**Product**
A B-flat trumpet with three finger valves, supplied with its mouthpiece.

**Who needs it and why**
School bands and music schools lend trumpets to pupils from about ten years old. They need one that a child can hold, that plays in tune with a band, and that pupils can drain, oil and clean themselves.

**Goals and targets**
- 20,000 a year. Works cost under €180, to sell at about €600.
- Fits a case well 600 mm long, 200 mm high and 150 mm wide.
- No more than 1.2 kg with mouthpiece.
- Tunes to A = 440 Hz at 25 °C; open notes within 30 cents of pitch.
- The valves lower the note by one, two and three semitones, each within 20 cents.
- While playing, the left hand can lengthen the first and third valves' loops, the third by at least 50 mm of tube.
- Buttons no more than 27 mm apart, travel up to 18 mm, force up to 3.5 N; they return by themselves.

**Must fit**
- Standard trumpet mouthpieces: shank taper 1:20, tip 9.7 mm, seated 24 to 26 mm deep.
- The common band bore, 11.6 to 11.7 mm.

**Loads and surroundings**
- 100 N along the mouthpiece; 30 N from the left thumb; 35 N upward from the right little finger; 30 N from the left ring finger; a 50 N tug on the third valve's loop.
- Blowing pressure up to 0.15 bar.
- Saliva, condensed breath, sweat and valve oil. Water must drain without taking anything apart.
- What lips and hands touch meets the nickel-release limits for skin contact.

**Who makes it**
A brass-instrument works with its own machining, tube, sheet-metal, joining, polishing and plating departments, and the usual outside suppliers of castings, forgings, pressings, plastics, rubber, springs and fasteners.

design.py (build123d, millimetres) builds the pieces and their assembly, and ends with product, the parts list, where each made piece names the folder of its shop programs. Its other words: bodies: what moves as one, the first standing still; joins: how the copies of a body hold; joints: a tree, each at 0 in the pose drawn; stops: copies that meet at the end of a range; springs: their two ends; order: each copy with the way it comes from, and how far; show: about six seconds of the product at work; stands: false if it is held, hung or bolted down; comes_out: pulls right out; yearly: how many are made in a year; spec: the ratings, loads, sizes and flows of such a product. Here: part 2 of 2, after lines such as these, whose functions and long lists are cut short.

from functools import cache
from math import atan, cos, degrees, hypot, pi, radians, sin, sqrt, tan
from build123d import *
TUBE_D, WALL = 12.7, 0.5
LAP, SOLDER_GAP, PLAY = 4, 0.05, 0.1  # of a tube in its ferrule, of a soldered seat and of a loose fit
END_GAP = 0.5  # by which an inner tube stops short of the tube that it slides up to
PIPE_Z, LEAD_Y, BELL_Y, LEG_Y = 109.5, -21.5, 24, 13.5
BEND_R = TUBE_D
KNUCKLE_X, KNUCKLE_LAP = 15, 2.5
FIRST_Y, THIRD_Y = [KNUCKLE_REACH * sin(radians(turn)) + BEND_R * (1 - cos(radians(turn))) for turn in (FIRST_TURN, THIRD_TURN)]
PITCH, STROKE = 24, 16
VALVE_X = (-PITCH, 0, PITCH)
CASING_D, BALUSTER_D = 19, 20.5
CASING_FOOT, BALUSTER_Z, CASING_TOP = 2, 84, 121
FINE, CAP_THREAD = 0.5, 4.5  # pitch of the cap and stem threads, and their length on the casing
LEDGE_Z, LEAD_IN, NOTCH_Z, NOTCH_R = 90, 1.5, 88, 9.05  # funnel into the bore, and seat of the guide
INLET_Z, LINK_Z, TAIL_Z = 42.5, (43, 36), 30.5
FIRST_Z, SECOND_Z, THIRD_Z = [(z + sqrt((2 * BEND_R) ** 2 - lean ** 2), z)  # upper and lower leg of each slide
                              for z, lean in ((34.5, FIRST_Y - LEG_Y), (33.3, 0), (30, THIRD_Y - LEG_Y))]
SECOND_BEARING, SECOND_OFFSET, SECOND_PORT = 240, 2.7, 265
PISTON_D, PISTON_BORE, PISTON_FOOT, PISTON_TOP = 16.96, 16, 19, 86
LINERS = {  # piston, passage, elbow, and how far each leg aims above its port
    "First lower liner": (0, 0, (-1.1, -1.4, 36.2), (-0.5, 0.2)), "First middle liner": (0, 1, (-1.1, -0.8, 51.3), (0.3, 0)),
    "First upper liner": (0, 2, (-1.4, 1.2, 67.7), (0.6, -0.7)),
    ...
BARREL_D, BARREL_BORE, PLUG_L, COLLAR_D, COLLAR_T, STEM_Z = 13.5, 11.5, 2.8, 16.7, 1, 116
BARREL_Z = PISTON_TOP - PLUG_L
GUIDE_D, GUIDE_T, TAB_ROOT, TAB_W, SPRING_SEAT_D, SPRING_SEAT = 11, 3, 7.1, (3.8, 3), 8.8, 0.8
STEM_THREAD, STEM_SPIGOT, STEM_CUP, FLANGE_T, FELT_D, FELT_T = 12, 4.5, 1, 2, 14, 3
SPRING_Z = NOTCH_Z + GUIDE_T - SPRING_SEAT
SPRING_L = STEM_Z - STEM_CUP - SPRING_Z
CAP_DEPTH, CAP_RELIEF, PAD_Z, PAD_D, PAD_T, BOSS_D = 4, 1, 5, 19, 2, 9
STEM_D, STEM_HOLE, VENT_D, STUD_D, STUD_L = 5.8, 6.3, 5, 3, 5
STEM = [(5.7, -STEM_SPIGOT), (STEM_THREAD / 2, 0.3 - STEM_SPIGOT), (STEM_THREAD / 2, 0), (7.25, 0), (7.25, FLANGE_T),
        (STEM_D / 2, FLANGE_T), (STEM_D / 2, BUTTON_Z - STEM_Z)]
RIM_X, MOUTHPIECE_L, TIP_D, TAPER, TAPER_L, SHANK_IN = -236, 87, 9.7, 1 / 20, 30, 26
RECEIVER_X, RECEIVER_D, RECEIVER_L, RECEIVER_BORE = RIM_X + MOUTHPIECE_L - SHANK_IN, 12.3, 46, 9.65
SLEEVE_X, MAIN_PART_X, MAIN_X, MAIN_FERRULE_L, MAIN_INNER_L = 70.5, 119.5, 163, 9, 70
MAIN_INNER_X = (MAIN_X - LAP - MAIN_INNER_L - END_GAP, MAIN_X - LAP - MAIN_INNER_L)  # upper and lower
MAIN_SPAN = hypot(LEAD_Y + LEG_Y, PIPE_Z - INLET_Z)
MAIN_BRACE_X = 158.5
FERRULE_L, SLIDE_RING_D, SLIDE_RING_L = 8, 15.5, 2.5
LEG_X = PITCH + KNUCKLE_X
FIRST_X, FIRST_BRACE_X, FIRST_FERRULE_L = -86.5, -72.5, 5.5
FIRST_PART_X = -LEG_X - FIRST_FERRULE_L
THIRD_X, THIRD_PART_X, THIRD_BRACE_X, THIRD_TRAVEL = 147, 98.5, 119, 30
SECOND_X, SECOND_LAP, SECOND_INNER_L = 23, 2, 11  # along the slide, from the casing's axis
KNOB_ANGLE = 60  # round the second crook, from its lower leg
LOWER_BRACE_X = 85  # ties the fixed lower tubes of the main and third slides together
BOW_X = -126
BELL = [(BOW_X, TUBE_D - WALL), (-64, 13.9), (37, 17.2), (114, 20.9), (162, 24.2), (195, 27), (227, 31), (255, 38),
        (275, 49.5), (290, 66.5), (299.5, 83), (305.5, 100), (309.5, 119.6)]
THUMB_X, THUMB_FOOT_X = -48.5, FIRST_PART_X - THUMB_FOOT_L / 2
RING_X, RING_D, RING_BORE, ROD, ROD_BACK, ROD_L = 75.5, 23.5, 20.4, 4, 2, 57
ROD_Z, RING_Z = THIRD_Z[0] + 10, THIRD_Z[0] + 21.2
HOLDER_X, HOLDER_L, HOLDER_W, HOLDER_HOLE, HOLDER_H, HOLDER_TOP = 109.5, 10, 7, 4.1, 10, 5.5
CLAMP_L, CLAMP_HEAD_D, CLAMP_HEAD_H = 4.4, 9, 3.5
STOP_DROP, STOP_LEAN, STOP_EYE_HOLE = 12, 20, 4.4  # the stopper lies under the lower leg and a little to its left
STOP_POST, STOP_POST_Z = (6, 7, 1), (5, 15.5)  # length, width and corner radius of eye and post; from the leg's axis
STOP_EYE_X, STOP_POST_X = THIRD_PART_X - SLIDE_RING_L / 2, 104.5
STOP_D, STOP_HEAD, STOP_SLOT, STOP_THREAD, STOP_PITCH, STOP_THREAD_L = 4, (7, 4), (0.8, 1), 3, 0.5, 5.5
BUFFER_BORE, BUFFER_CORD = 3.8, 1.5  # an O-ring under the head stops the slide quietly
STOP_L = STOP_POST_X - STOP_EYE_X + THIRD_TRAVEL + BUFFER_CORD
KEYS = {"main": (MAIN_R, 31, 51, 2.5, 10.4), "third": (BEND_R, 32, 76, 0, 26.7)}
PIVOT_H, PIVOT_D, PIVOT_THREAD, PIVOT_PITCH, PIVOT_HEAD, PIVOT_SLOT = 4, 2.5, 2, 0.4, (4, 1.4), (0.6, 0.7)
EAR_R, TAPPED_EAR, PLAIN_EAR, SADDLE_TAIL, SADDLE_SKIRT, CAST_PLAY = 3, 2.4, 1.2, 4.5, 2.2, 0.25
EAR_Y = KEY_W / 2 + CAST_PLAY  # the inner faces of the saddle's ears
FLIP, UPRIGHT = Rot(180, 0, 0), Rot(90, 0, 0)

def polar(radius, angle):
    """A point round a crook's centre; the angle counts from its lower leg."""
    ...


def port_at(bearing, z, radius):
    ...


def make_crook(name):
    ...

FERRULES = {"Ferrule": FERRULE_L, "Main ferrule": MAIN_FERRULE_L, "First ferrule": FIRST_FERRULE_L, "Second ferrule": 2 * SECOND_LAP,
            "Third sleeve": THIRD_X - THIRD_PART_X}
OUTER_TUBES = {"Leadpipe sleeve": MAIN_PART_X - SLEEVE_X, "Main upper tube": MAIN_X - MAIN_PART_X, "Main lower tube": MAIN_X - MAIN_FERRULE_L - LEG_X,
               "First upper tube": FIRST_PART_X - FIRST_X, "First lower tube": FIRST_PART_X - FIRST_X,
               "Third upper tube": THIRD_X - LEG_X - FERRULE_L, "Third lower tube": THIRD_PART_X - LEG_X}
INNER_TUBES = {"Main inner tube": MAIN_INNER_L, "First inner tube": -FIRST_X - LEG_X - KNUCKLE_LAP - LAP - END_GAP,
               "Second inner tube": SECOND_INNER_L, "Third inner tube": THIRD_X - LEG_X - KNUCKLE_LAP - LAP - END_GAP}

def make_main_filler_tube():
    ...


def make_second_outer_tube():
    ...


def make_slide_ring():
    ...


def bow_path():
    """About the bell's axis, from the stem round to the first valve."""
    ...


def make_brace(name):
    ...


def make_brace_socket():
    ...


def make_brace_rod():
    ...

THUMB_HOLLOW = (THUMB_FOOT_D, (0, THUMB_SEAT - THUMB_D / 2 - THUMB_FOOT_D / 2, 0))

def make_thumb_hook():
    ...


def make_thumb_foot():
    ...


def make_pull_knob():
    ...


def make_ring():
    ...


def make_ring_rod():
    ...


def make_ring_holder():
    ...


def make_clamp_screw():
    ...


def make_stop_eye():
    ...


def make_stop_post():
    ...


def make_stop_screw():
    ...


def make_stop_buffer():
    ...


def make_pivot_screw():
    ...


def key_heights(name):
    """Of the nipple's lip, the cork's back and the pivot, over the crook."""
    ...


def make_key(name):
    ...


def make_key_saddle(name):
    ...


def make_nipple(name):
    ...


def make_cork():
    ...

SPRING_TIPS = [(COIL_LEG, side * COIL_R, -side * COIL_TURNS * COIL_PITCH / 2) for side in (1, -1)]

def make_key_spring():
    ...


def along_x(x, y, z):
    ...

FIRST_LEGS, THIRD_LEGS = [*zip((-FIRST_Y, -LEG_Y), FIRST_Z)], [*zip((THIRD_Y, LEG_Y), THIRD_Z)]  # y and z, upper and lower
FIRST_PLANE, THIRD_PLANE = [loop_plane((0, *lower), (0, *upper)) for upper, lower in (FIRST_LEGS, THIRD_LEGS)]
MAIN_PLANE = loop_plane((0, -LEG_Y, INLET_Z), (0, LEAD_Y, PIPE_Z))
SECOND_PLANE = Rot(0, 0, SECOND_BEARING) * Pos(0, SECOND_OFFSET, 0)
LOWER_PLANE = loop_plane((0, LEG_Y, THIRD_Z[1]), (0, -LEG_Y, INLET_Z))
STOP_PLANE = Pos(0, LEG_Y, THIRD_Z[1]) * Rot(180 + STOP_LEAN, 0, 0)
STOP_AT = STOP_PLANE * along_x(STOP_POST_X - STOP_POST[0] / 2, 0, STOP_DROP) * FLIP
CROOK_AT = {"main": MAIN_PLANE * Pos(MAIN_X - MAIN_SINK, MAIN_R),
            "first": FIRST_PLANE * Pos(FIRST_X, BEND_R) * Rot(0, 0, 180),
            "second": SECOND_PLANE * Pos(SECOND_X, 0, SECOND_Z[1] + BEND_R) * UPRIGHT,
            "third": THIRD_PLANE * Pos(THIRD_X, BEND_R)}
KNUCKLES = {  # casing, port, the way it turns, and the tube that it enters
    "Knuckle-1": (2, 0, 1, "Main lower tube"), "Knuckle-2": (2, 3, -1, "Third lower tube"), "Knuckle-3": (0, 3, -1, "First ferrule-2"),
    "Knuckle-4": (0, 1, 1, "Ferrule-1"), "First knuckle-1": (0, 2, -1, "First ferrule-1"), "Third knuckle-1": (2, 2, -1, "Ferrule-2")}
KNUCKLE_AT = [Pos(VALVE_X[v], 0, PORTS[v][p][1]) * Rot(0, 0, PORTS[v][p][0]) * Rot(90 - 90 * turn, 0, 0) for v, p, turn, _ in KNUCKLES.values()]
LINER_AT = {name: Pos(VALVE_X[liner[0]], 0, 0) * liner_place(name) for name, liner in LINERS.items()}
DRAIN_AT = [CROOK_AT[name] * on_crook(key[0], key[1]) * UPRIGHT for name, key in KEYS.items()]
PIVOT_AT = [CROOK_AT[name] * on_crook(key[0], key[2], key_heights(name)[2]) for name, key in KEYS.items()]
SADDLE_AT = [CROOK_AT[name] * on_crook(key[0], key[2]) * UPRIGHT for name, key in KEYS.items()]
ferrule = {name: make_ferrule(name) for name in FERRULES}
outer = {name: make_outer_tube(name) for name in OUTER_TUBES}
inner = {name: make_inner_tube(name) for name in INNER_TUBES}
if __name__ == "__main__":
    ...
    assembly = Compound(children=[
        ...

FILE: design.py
        *[along_x(*at) * inner["Main inner tube"] for at in zip(MAIN_INNER_X, (LEAD_Y, -LEG_Y), (PIPE_Z, INLET_Z))],  # Main inner tube
        along_x(LEG_X, -LEG_Y, INLET_Z) * outer["Main lower tube"],  # Main lower tube-1
        along_x(LEG_X + KNUCKLE_LAP, -LEG_Y, INLET_Z) * make_main_filler_tube(),  # Main filler tube-1

        LOWER_PLANE * Pos(LOWER_BRACE_X, 0) * Rot(-90, 0, 0) * make_brace("lower"),  # Lower brace-1
        along_x(MAIN_X - MAIN_FERRULE_L, -LEG_Y, INLET_Z) * ferrule["Main ferrule"],  # Main ferrule-1
        CROOK_AT["main"] * make_crook("main"),  # Main crook-1
        *[MAIN_PLANE * Pos(MAIN_BRACE_X, y) * Rot(a, 0, 0) * make_brace_socket() for y, a in ((0, -90), (MAIN_SPAN, 90))],  # Brace socket
        MAIN_PLANE * Pos(MAIN_BRACE_X, 0) * Rot(-90, 0, 0) * make_brace_rod(),  # Brace rod-1

        *[along_x(FIRST_PART_X, *leg) * ferrule["First ferrule"] for leg in FIRST_LEGS],  # First ferrule
        *[along_x(FIRST_X + LAP + END_GAP, *leg) * inner["First inner tube"] for leg in FIRST_LEGS],  # First inner tube
        along_x(FIRST_X, *FIRST_LEGS[0]) * outer["First upper tube"],  # First upper tube-1
        along_x(FIRST_X, *FIRST_LEGS[1]) * outer["First lower tube"],  # First lower tube-1
        CROOK_AT["first"] * make_crook("first"),  # First crook-1
        FIRST_PLANE * Pos(FIRST_BRACE_X, 0) * Rot(-90, 0, 0) * make_brace("first"),  # First brace-1
        Pos(THUMB_FOOT_X, *FIRST_LEGS[0]) * FLIP * make_thumb_foot(),  # Thumb foot-1
        Pos(THUMB_X, -FIRST_Y, FIRST_Z[0] - THUMB_HOLLOW[1][1]) * UPRIGHT * make_thumb_hook(),  # Thumb hook-1

        *[SECOND_PLANE * along_x(0, 0, z) * make_second_outer_tube() for z in SECOND_Z],  # Second outer tube
        *[SECOND_PLANE * along_x(SECOND_X - SECOND_LAP - SECOND_INNER_L, 0, z) * inner["Second inner tube"] for z in SECOND_Z],  # Second inner tube
        *[SECOND_PLANE * along_x(SECOND_X - 2 * SECOND_LAP, 0, z) * ferrule["Second ferrule"] for z in SECOND_Z],  # Second ferrule
        CROOK_AT["second"] * make_crook("second"),  # Second crook-1
        CROOK_AT["second"] * Pos(polar(BEND_R, KNOB_ANGLE)) * Rot(0, 0, KNOB_ANGLE) * FLIP * Pos(0, 0, TUBE_D / 2) * make_pull_knob(),  # Pull knob-1

        along_x(LEG_X, *THIRD_LEGS[0]) * ferrule["Ferrule"],  # Ferrule-2
        along_x(LEG_X + KNUCKLE_LAP, *THIRD_LEGS[0]) * inner["Third inner tube"],  # Third inner tube-1
        along_x(LEG_X + KNUCKLE_LAP + END_GAP, *THIRD_LEGS[1]) * inner["Third inner tube"],  # Third inner tube-2
        along_x(LEG_X + FERRULE_L, *THIRD_LEGS[0]) * outer["Third upper tube"],  # Third upper tube-1
        along_x(LEG_X, *THIRD_LEGS[1]) * outer["Third lower tube"],  # Third lower tube-1
        along_x(THIRD_PART_X, *THIRD_LEGS[1]) * ferrule["Third sleeve"],  # Third sleeve-1
        *[along_x(x, *leg) * make_slide_ring() for x, leg in zip((LEG_X + FERRULE_L, THIRD_PART_X - SLIDE_RING_L), THIRD_LEGS)],  # Slide ring
        CROOK_AT["third"] * make_crook("third"),  # Third crook-1
        THIRD_PLANE * Pos(THIRD_BRACE_X, 0) * Rot(-90, 0, 0) * make_brace("third"),  # Third brace-1
        Pos(HOLDER_X, THIRD_Y, ROD_Z) * make_ring_holder(),  # Ring holder-1
        Pos(RING_X - ROD_BACK, THIRD_Y, ROD_Z) * make_ring_rod(),  # Ring rod-1
        Pos(RING_X, THIRD_Y, RING_Z) * UPRIGHT * make_ring(),  # Ring-1
        Pos(HOLDER_X, THIRD_Y, ROD_Z + ROD / 2) * make_clamp_screw(),  # Clamp screw-1
        STOP_PLANE * Pos(STOP_EYE_X, 0) * make_stop_eye(),  # Stop eye-1
        STOP_PLANE * Pos(STOP_POST_X, 0) * make_stop_post(),  # Stop post-1
        STOP_AT * make_stop_screw(),  # Stop screw-1
        STOP_AT * Pos(0, 0, STOP_L - BUFFER_CORD / 2) * make_stop_buffer(),  # Stop buffer-1

        CROOK_AT["main"] * Rot(0, 0, KEYS["main"][1]) * make_key("main"),  # Main key-1
        CROOK_AT["third"] * Rot(0, 0, KEYS["third"][1]) * make_key("third"),  # Third key-1
        DRAIN_AT[0] * make_nipple("main"),  # Nipple-1
        DRAIN_AT[1] * make_nipple("third"),  # Third nipple-1
        *[place * Pos(0, 0, key_heights(name)[1]) * make_cork() for name, place in zip(KEYS, DRAIN_AT)],  # Cork
        SADDLE_AT[0] * make_key_saddle("main"),  # Key saddle-1
        SADDLE_AT[1] * make_key_saddle("third"),  # Third saddle-1
        PIVOT_AT[0] * make_key_spring(),  # Key spring-1
        PIVOT_AT[1] * make_key_spring(),  # Third key spring-1
        *[place * Pos(0, 0, -EAR_Y) * make_pivot_screw() for place in PIVOT_AT],  # Pivot screw
    ])


def made(material, finish, *names, **more):
    return {name: {"folder": name.lower().replace(" ", "_"), "material": material, "finish": finish, **more} for name in names}


def thread(male, d, pitch, start, end):
    return {"male": male, "d": d, "pitch": pitch, "from": start, "to": end}


def threaded(*threads):
    """Threads on a piece's z axis: (male, diameter, pitch, from, to)."""
    return [thread(male, d, pitch, [0, 0, z0], [0, 0, z1]) for male, d, pitch, z0, z1 in threads]


def ear_thread(key):
    return [thread(False, PIVOT_THREAD, PIVOT_PITCH, *[[0, -EAR_Y - y, key_heights(key)[2]] for y in (0, TAPPED_EAR)])]


def named(*names):
    """Copies by name; a name without a number is the only copy."""
    return [name if name[-1].isdigit() or name[0] == "@" else name + "-1" for name in names]


def chain(kind, *names):
    """Each copy is joined to the next."""
    return [[a, b, kind] for a, b in zip(named(*names), named(*names[1:]))]


def put(names, way=None, travel=20, **more):
    return {"put": named(*names.split(", ")), **({"from": list(way), "travel": travel} if way else {}), **more}


def group(name, *steps):
    return {"group": name, "steps": list(steps)}


def slide(name, on, axis, travel, **more):
    return {"name": name, "type": "slide", "on": on, "moves": name, "at": [0, 0, 0], "axis": list(axis), "range": travel, **more}


def stop(joint, at, *names):
    return {"joint": joint, "at": at, "between": named(*names)}


def way(place, x, y, z):
    """A direction of a place, in the trumpet's frame."""
    return (place * Pos(x, y, z)).position - place.position


def build_piston(n, name):
    liners = [put(liner, way(LINER_AT[liner], 1, 0, 0)) for liner in PISTON_LINERS[name]]
    return group(f"{name} piston", put(f"{name} piston"), *liners, put(f"Piston plate-{n}", DOWN))


def fit_water_key(n, name):
    cup, pivot = DRAIN_AT[n - 1], PIVOT_AT[n - 1]
    outward, (nipple, saddle, spring) = way(pivot, 0, -1, 0), KEY_PARTS[name]
    return [put(nipple, way(cup, 0, 0, 1)), put(saddle, outward), put(spring, outward, 10),
            group(f"{name} key", put(f"{name.title()} key"), put(f"Cork-{n}", way(cup, 0, 0, -1), 5)),
            put(f"@{name} key", outward, 15), put(f"Pivot screw-{n}", way(pivot, 0, 0, 1), 15)]


FORE, AFT, LEFT, RIGHT, UP, DOWN = (1, 0, 0), (-1, 0, 0), (0, 1, 0), (0, -1, 0), (0, 0, 1), (0, 0, -1)
SECOND_WAY = port_at(SECOND_BEARING, 0, 1)
VALVES = list(enumerate(("First", "Second", "Third"), 1))
WATER_KEYS = list(enumerate(KEYS, 1))
PISTON_LINERS = {name: [liner for liner in LINERS if liner.startswith(name)] for _, name in VALVES}
KEY_PARTS = {"main": named("Nipple", "Key saddle", "Key spring"), "third": named("Third nipple", "Third saddle", "Third key spring")}
RING_FORWARD = 17.7

product = {
    "name": "B-flat trumpet",
    "yearly": 20000,
    "stands": False,
    "pieces": {
        **made("brass C260", "silver", *OUTER_TUBES, *FERRULES, "Second outer tube", "Connecting port", "Knuckle", "First knuckle", "Third knuckle",
               "Leadpipe", "Main crook", "First crook", "Second crook", "Third crook", "Thumb foot"),
        **made("brass CW617N", "silver", "Rear stay", "Front stay", "Finger hook"),
        **made("phosphor bronze", "silver", "Thumb hook"),
        **made("brass C260", "silver", "Bell", set=True),
        **made("copper", "copper", *LINERS, set=True),
        **made("brass C260", "brass", *INNER_TUBES, "Main filler tube", "Rim wire"),
        **made("brass C360", "silver", "Mouthpiece", "Receiver", "Spacer", "First brace", "Third brace", "Leadpipe brace", "Bell brace",
               "Lower brace", "Brace socket", "Brace rod", "Slide ring", "Pull knob", "Ring", "Ring rod", "Stop eye", "Nipple", "Third nipple"),
        **made("brass C360", "silver", "First casing", "Second casing", "Third casing", threads=threaded(
            (True, CASING_D, FINE, CASING_FOOT + CAP_THREAD, CASING_FOOT), (True, BALUSTER_D, FINE, CASING_TOP - CAP_THREAD, CASING_TOP))),
        **made("brass C360", "silver", "Top cap", threads=threaded((False, BALUSTER_D, FINE, 0, CAP_DEPTH - CAP_RELIEF))),
        # A cap's floor draws up against the end of its casing
        **made("brass C360", "silver", "Bottom cap", threads=threaded((False, CASING_D, FINE, CASING_FOOT + CAP_RELIEF, CASING_FOOT + CAP_DEPTH))),
        **made("brass C360", "silver", "Button", threads=threaded((True, STUD_D, FINE, -STUD_L, -1))),
        **made("brass C360", "silver", "Clamp screw", threads=threaded((True, STUD_D, FINE, 0, CLAMP_L - 1))),
        **made("brass C360", "silver", "Ring holder", threads=threaded((False, STUD_D, FINE, HOLDER_HOLE / 2, HOLDER_TOP))),
        **made("brass C360", "silver", "Stop post", threads=[thread(False, STOP_THREAD, STOP_PITCH, *[[side * STOP_POST[0] / 2, 0, STOP_DROP] for side in (-1, 1)])]),
        **made("stainless steel 304", "stainless steel", "Stop screw", threads=threaded((True, STOP_THREAD, STOP_PITCH, -STOP_THREAD_L, -STOP_PITCH))),
        "Stop buffer": {"bought": f"ORING {BUFFER_BORE}x{BUFFER_CORD}"},
        **made("brass C360", "brass", "Barrel", threads=threaded((False, STEM_THREAD, FINE, STEM_Z - BARREL_Z - STEM_SPIGOT - 1, STEM_Z - BARREL_Z))),
        **made("aluminium 6061-T6", "aluminium", "Stem", threads=threaded(
            (True, STEM_THREAD, FINE, -STEM_SPIGOT, -1), (False, STUD_D, FINE, STEM[-1][1] - STUD_L - 1, STEM[-1][1]))),
        **made("stainless steel 304", "stainless steel", "First piston", "Second piston", "Third piston", "Piston plate"),
        **made("brass CC754S", "silver", "Main key", "Third key"),
        **made("brass CC754S", "silver", "Key saddle", threads=ear_thread("main")),
        **made("brass CC754S", "silver", "Third saddle", threads=ear_thread("third")),
        **made("stainless steel 304", "stainless steel", "Pivot screw", threads=threaded((True, PIVOT_THREAD, PIVOT_PITCH, -TAPPED_EAR, -PIVOT_PITCH))),
        **made("stainless spring steel 301", "stainless steel", "Valve spring", "Key spring", "Third key spring"),
        **made("acetal (POM)", "white plastic", "Guide"),
        **made("felt", "grey felt", "Felt"),
        **made("rubber NBR", "black rubber", "Pad"),
        **made("cork", "#a8643c cork", "Cork")},
    "bodies": {
        "frame": ["Second casing-1"],  # with the caps and guides, which come out when a valve is unscrewed for oiling
        **{f"valve {n}": named(f"{name} piston", *PISTON_LINERS[name], *[f"{part}-{n}" for part in ("Piston plate", "Barrel", "Stem", "Felt", "Button")])
           for n, name in VALVES},
        "main slide": named("Main crook", "Main upper tube", "Main inner tube-2", "Main ferrule", "Brace socket-1", "Brace socket-2", "Brace rod",
                            *KEY_PARTS["main"], "Pivot screw-1"),
        "first slide": named("First crook", "First upper tube", "First lower tube", "First brace", "Thumb foot", "Thumb hook"),
        "second slide": named("Second crook", "Second ferrule-1", "Second ferrule-2", "Second inner tube-1", "Second inner tube-2", "Pull knob"),
        "third slide": named("Third crook", "Third upper tube", "Third sleeve", "Third inner tube-2", "Slide ring-1", "Third brace", "Ring holder",
                             "Stop post", "Stop screw", "Stop buffer", *KEY_PARTS["third"], "Pivot screw-2"),
        "mouthpiece": named("Mouthpiece"),
        "ring": named("Ring", "Ring rod"),
        "clamp": named("Clamp screw"),
        **{f"{name} key": named(f"{name.title()} key", f"Cork-{n}") for n, name in WATER_KEYS}},
    "joins": [
        # Liners and plates are silver-brazed; the pistons are ground afterwards
        *[[f"{name} piston-1", part, "solder"] for n, name in VALVES for part in named(*PISTON_LINERS[name], f"Piston plate-{n}")],
        # Silver-brazed by torch, before any slide tube goes on; the second slide's short outer tubes are honed afterwards
        *[join for link in ("Connecting port-1", "Spacer-1", "Spacer-2") for join in chain("solder", "First casing", link, "Second casing")],
        *[join for link in ("Connecting port-2", "Spacer-3", "Spacer-4") for join in chain("solder", "Second casing", link, "Third casing")],
        *[[name, f"{VALVES[valve][1]} casing-1", "solder"] for name, (valve, *_) in KNUCKLES.items()],
        *chain("solder", "Second outer tube-1", "Second casing", "Second outer tube-2"), *chain("solder", "Slide ring-2", "Stop eye"),
        *chain("solder", "Thumb hook", "Thumb foot"), *chain("solder", "Second crook", "Pull knob"), *chain("solder", "Ring", "Ring rod"),
        # Soft-soldered with tin-silver, which leaves the slide tubes hard
        *[[*named(name, tube), "solder"] for name, (*_, tube) in KNUCKLES.items()],
        *chain("solder", "Ferrule-1", "Bell"), *chain("solder", "Ferrule-2", "Third inner tube-1"),
        *[[f"{name} ferrule-{n}", f"{name} inner tube-{n}", "solder"] for name in ("First", "Second") for n in (1, 2)],
        *chain("solder", "Main filler tube", "Main lower tube", "Lower brace", "Third lower tube"),
        *chain("solder", "Third lower tube", "Slide ring-2"), *chain("solder", "Bell", "Rim wire"),
        *chain("solder", "Receiver", "Leadpipe", "Leadpipe sleeve"),
        *chain("solder", "Finger hook", "Leadpipe", "Leadpipe brace", "Second casing", "Bell brace", "Bell"),
        *chain("solder", "Receiver", "Rear stay", "Bell", "Front stay", "Leadpipe sleeve", "Main inner tube-1"),
        *chain("solder", "Main inner tube-2", "Main ferrule", "Brace socket-1", "Brace rod", "Brace socket-2", "Main upper tube", "Main crook", "Main ferrule"),
        *chain("solder", "Nipple-1", "Main crook", "Key saddle-1"),
        *chain("solder", "First upper tube", "First crook", "First lower tube"),
        *chain("solder", "Thumb foot", "First upper tube", "First brace", "First lower tube"),
        *chain("solder", "Second ferrule-1", "Second crook", "Second ferrule-2"),
        *chain("solder", "Third upper tube", "Third crook", "Third sleeve"), *chain("solder", "Third nipple", "Third crook", "Third saddle"),
        *chain("solder", "Slide ring-1", "Third upper tube", "Third brace", "Third sleeve", "Third inner tube-2"),
        *chain("solder", "Ring holder", "Third upper tube"), *chain("solder", "Stop post", "Third sleeve"),
        *[[f"{name} piston-1", f"Barrel-{n}", "solder"] for n, name in VALVES],
        # Fitted after plating
        *[[f"Pad-{n}", f"Top cap-{n}", "press"] for n, _ in VALVES], *chain("press", "Stop buffer", "Stop screw"),
        *[[f"Cork-{n}", f"{name.title()} key-1", "glue"] for n, name in WATER_KEYS]],

    "joints": [
        *[slide(f"valve {n}", "frame", DOWN, [0, STROKE], at=[VALVE_X[n - 1], 0, PISTON_TOP]) for n, _ in VALVES],
        slide("mouthpiece", "frame", AFT, [0, SHANK_IN], at=[RECEIVER_X, LEAD_Y, PIPE_Z], comes_out=True, holds_by=named("Mouthpiece", "Receiver")),
        slide("main slide", "frame", FORE, [0, MAIN_INNER_L + LAP - MAIN_FERRULE_L], at=[MAIN_X, LEAD_Y, PIPE_Z], comes_out=True),
        slide("second slide", "frame", SECOND_WAY, [0, SECOND_INNER_L - SECOND_LAP], at=CROOK_AT["second"].position, comes_out=True),
        # The first and third run on oil and follow thumb and finger
        slide("first slide", "frame", AFT, [0, OUTER_TUBES["First upper tube"] - LAP - END_GAP], at=[FIRST_X, *FIRST_LEGS[0]], comes_out=True, holds_by="hand"),
        slide("third slide", "frame", FORE, [0, THIRD_TRAVEL], at=[THIRD_X, *THIRD_LEGS[0]], holds_by="hand"),
        {"name": "clamp", "type": "screw", "on": "third slide", "moves": "clamp", "at": [HOLDER_X, THIRD_Y, ROD_Z], "axis": UP, "pitch": FINE,
         "range": [0, 360 * CLAMP_L / FINE], "comes_out": True},
        slide("ring", "third slide", FORE, [-27, RING_FORWARD], at=[HOLDER_X, THIRD_Y, ROD_Z], comes_out=True, after={"clamp": 360},
              holds_by=named("Clamp screw", "Ring rod")),
        *[{"name": f"{name} key", "type": "hinge", "on": f"{name} slide", "moves": f"{name} key", "at": place.position, "axis": way(place, 0, 0, 1),
           "range": [0, KEYS[name][-1]]} for name, place in zip(KEYS, PIVOT_AT)]],

    "stops": [
        *[stop(f"valve {n}", 0, f"Felt-{n}", f"Top cap-{n}") for n, _ in VALVES],
        *[stop(f"valve {n}", STROKE, f"Button-{n}", f"Pad-{n}") for n, _ in VALVES],
        stop("mouthpiece", 0, "Mouthpiece", "Receiver"),
        stop("main slide", 0, "Main upper tube", "Leadpipe sleeve"), stop("first slide", 0, "First upper tube", "First ferrule-1"),
        stop("second slide", 0, "Second ferrule-1", "Second outer tube-1"), stop("third slide", 0, "Third upper tube", "Ferrule-2"),
        stop("third slide", THIRD_TRAVEL, "Stop buffer", "Stop eye"), stop("clamp", 0, "Clamp screw", "Ring rod"),
        stop("ring", RING_FORWARD, "Ring", "Clamp screw"),
        *[stop(f"{name} key", 0, f"Cork-{n}", KEY_PARTS[name][0]) for n, name in WATER_KEYS],
        stop("main key", KEYS["main"][-1], "Main key", "Main crook"), stop("third key", KEYS["third"][-1], "Third key", "Third crook")],
    "springs": [
        *[{"copy": f"Valve spring-{n}", "from": ["frame", [x, 0, SPRING_Z]], "to": [f"valve {n}", [x, 0, SPRING_Z + SPRING_L]]} for n, x in enumerate(VALVE_X, 1)],
        *[{"copy": KEY_PARTS[name][2], "from": [f"{name} slide", (place * Pos(SPRING_TIPS[0])).position], "to": [f"{name} key", (place * Pos(SPRING_TIPS[1])).position]}
          for name, place in zip(KEYS, PIVOT_AT)]],
    "order": [
        *[build_piston(n, name) for n, name in VALVES],
        group("bell", put("Rim wire"), put("Bell", FORE, BELL[-1][0] - BOW_X + bow_path().length + 10)),
        group("leadpipe", put("Leadpipe"), put("Receiver", AFT), put("Leadpipe sleeve", FORE, 25), put("Main inner tube-1", FORE, 35), put("Finger hook", UP)),
        put("Second casing"),
        put("Connecting port-1, Spacer-1, Spacer-2", AFT), put("Connecting port-2, Spacer-3, Spacer-4", FORE),
        put("First casing", AFT), put("Third casing", FORE),
        *[put(name, way(place, 1, 0, 0)) for name, place in zip(KNUCKLES, KNUCKLE_AT)],
        put("Second outer tube-1, Second outer tube-2", SECOND_WAY),
        group("lower tube", put("Main lower tube"), put("Main filler tube", AFT, 55)),
        put("Ferrule-1, First ferrule-1, First ferrule-2", AFT), put("Ferrule-2, Third lower tube", FORE), put("@lower tube", FORE), put("Lower brace", FORE, 75),
        put("First inner tube-1, First inner tube-2", AFT),
        group("stop collar", put("Slide ring-2"), put("Stop eye", way(STOP_PLANE, 0, 0, 1))), put("@stop collar", FORE), put("Third inner tube-1", FORE),
        put("Bell brace", LEFT), put("Leadpipe brace", RIGHT),
        put("@bell", path=[[KNUCKLE_LAP - FERRULE_L - END_GAP, 0, 0], [0, 80, 0]]), put("Rear stay, Front stay", RIGHT, 50), put("@leadpipe", RIGHT),
        # Each slide is soldered with its legs in a gauge that sets them to its tubes; all is plated before keys and screws go on
        group("main slide", put("Main ferrule"), put("Main inner tube-2", AFT),
              *[put(name, way(MAIN_PLANE, 0, 1, 0)) for name in ("Brace socket-1", "Brace rod", "Brace socket-2", "Main upper tube")],
              put("Main crook", FORE), *fit_water_key(1, "main")),
        group("thumb hook", put("Thumb foot"), put("Thumb hook", UP)),
        group("first slide", put("First lower tube"), put("First brace", way(FIRST_PLANE, 0, 1, 0)), put("First upper tube", way(FIRST_PLANE, 0, 1, 0)),
              put("@thumb hook", UP), put("First crook", AFT)),
        group("second slide", put("Second crook"), put("Pull knob", way(SECOND_PLANE, 0, 1, 0)), put("Second ferrule-1, Second ferrule-2", -SECOND_WAY),
              put("Second inner tube-1, Second inner tube-2", -SECOND_WAY)),
        group("third slide", put("Third sleeve"), put("Third inner tube-2", AFT, 50), *[put(name, way(THIRD_PLANE, 0, 1, 0)) for name in ("Third brace", "Third upper tube")],
              put("Slide ring-1", AFT), put("Ring holder", UP), put("Stop post", way(STOP_PLANE, 0, 0, 1)), put("Third crook", FORE), *fit_water_key(2, "third")),
        group("ring", put("Ring rod"), put("Ring", UP)), group("stopper", put("Stop screw"), put("Stop buffer", FORE, 45)),
        put("@main slide", FORE, MAIN_INNER_L + 5), put("@first slide", AFT, 45), put("@second slide", SECOND_WAY), put("@third slide", FORE, 110),
        put("@stopper", AFT, 20), put("@ring", path=[[-27, 0, 0], [0, 30, 0]]), put("Clamp screw", UP, 10),
        *[step for (n, name), x in zip(VALVES, VALVE_X) for step in (
            group(f"valve {n}", put(f"@{name} piston"), put(f"Barrel-{n}", UP),
                  put(f"Guide-{n}", path=[[0, 0, 8], [20, 0, 0]], turn={"at": [x, 0, NOTCH_Z + GUIDE_T / 2], "axis": FORE, "angle": 90}),
                  put(f"Valve spring-{n}", UP, 35), put(f"Stem-{n}", UP), put(f"Felt-{n}", UP, 25)),
            put(f"@valve {n}", UP, 105), put(f"Top cap-{n}", UP, 25), put(f"Pad-{n}", UP), put(f"Button-{n}", UP), put(f"Bottom cap-{n}", DOWN))],
        put("Mouthpiece", AFT, 30)],
    "show": [{"move": move, "seconds": seconds} for move, seconds in [
        ({"valve 1": STROKE, "valve 3": STROKE, "third slide": 20}, 0.7), ({"valve 2": STROKE, "valve 3": 0, "third slide": 0}, 0.6),
        ({"valve 2": 0, "first slide": 12}, 0.6), ({"valve 1": 0, "first slide": 0}, 0.5), ({"valve 2": STROKE}, 0.4), ({"valve 2": 0}, 0.4),
        ({"main slide": 20}, 0.8), ({"main key": KEYS["main"][-1], "third key": KEYS["third"][-1]}, 0.6), ({"main key": 0, "third key": 0}, 0.6),
        ({"main slide": 0}, 0.8)]],
    "spec": {
        "size": [550, 123, None],
        "grams": 1030,
        "work": [{"drive": f"valve {n}", "by": "finger", "out": f"valve {n}", "travel": STROKE} for n, _ in VALVES],
        "loads": [{"on": "Mouthpiece-1", "newtons": 100, "way": FORE}, {"on": "Thumb hook-1", "newtons": 30, "way": AFT},
                  {"on": "Finger hook-1", "newtons": 35, "way": UP}, {"on": "Ring-1", "newtons": 30, "way": FORE},
                  {"joint": "third slide", "newtons": 50}],
        # From the cup to the bell's tail, beyond which there is only open tube
        "flows": [{"of": "air", "bar": 0.15, "in": [RIM_X + 6, LEAD_Y, PIPE_Z], "out": [BOW_X + 25, LEG_Y, TAIL_Z], "bore": 3.6,
                   "open": {f"valve {n}": down for n, _ in VALVES}} for down in (0, STROKE)]},
}
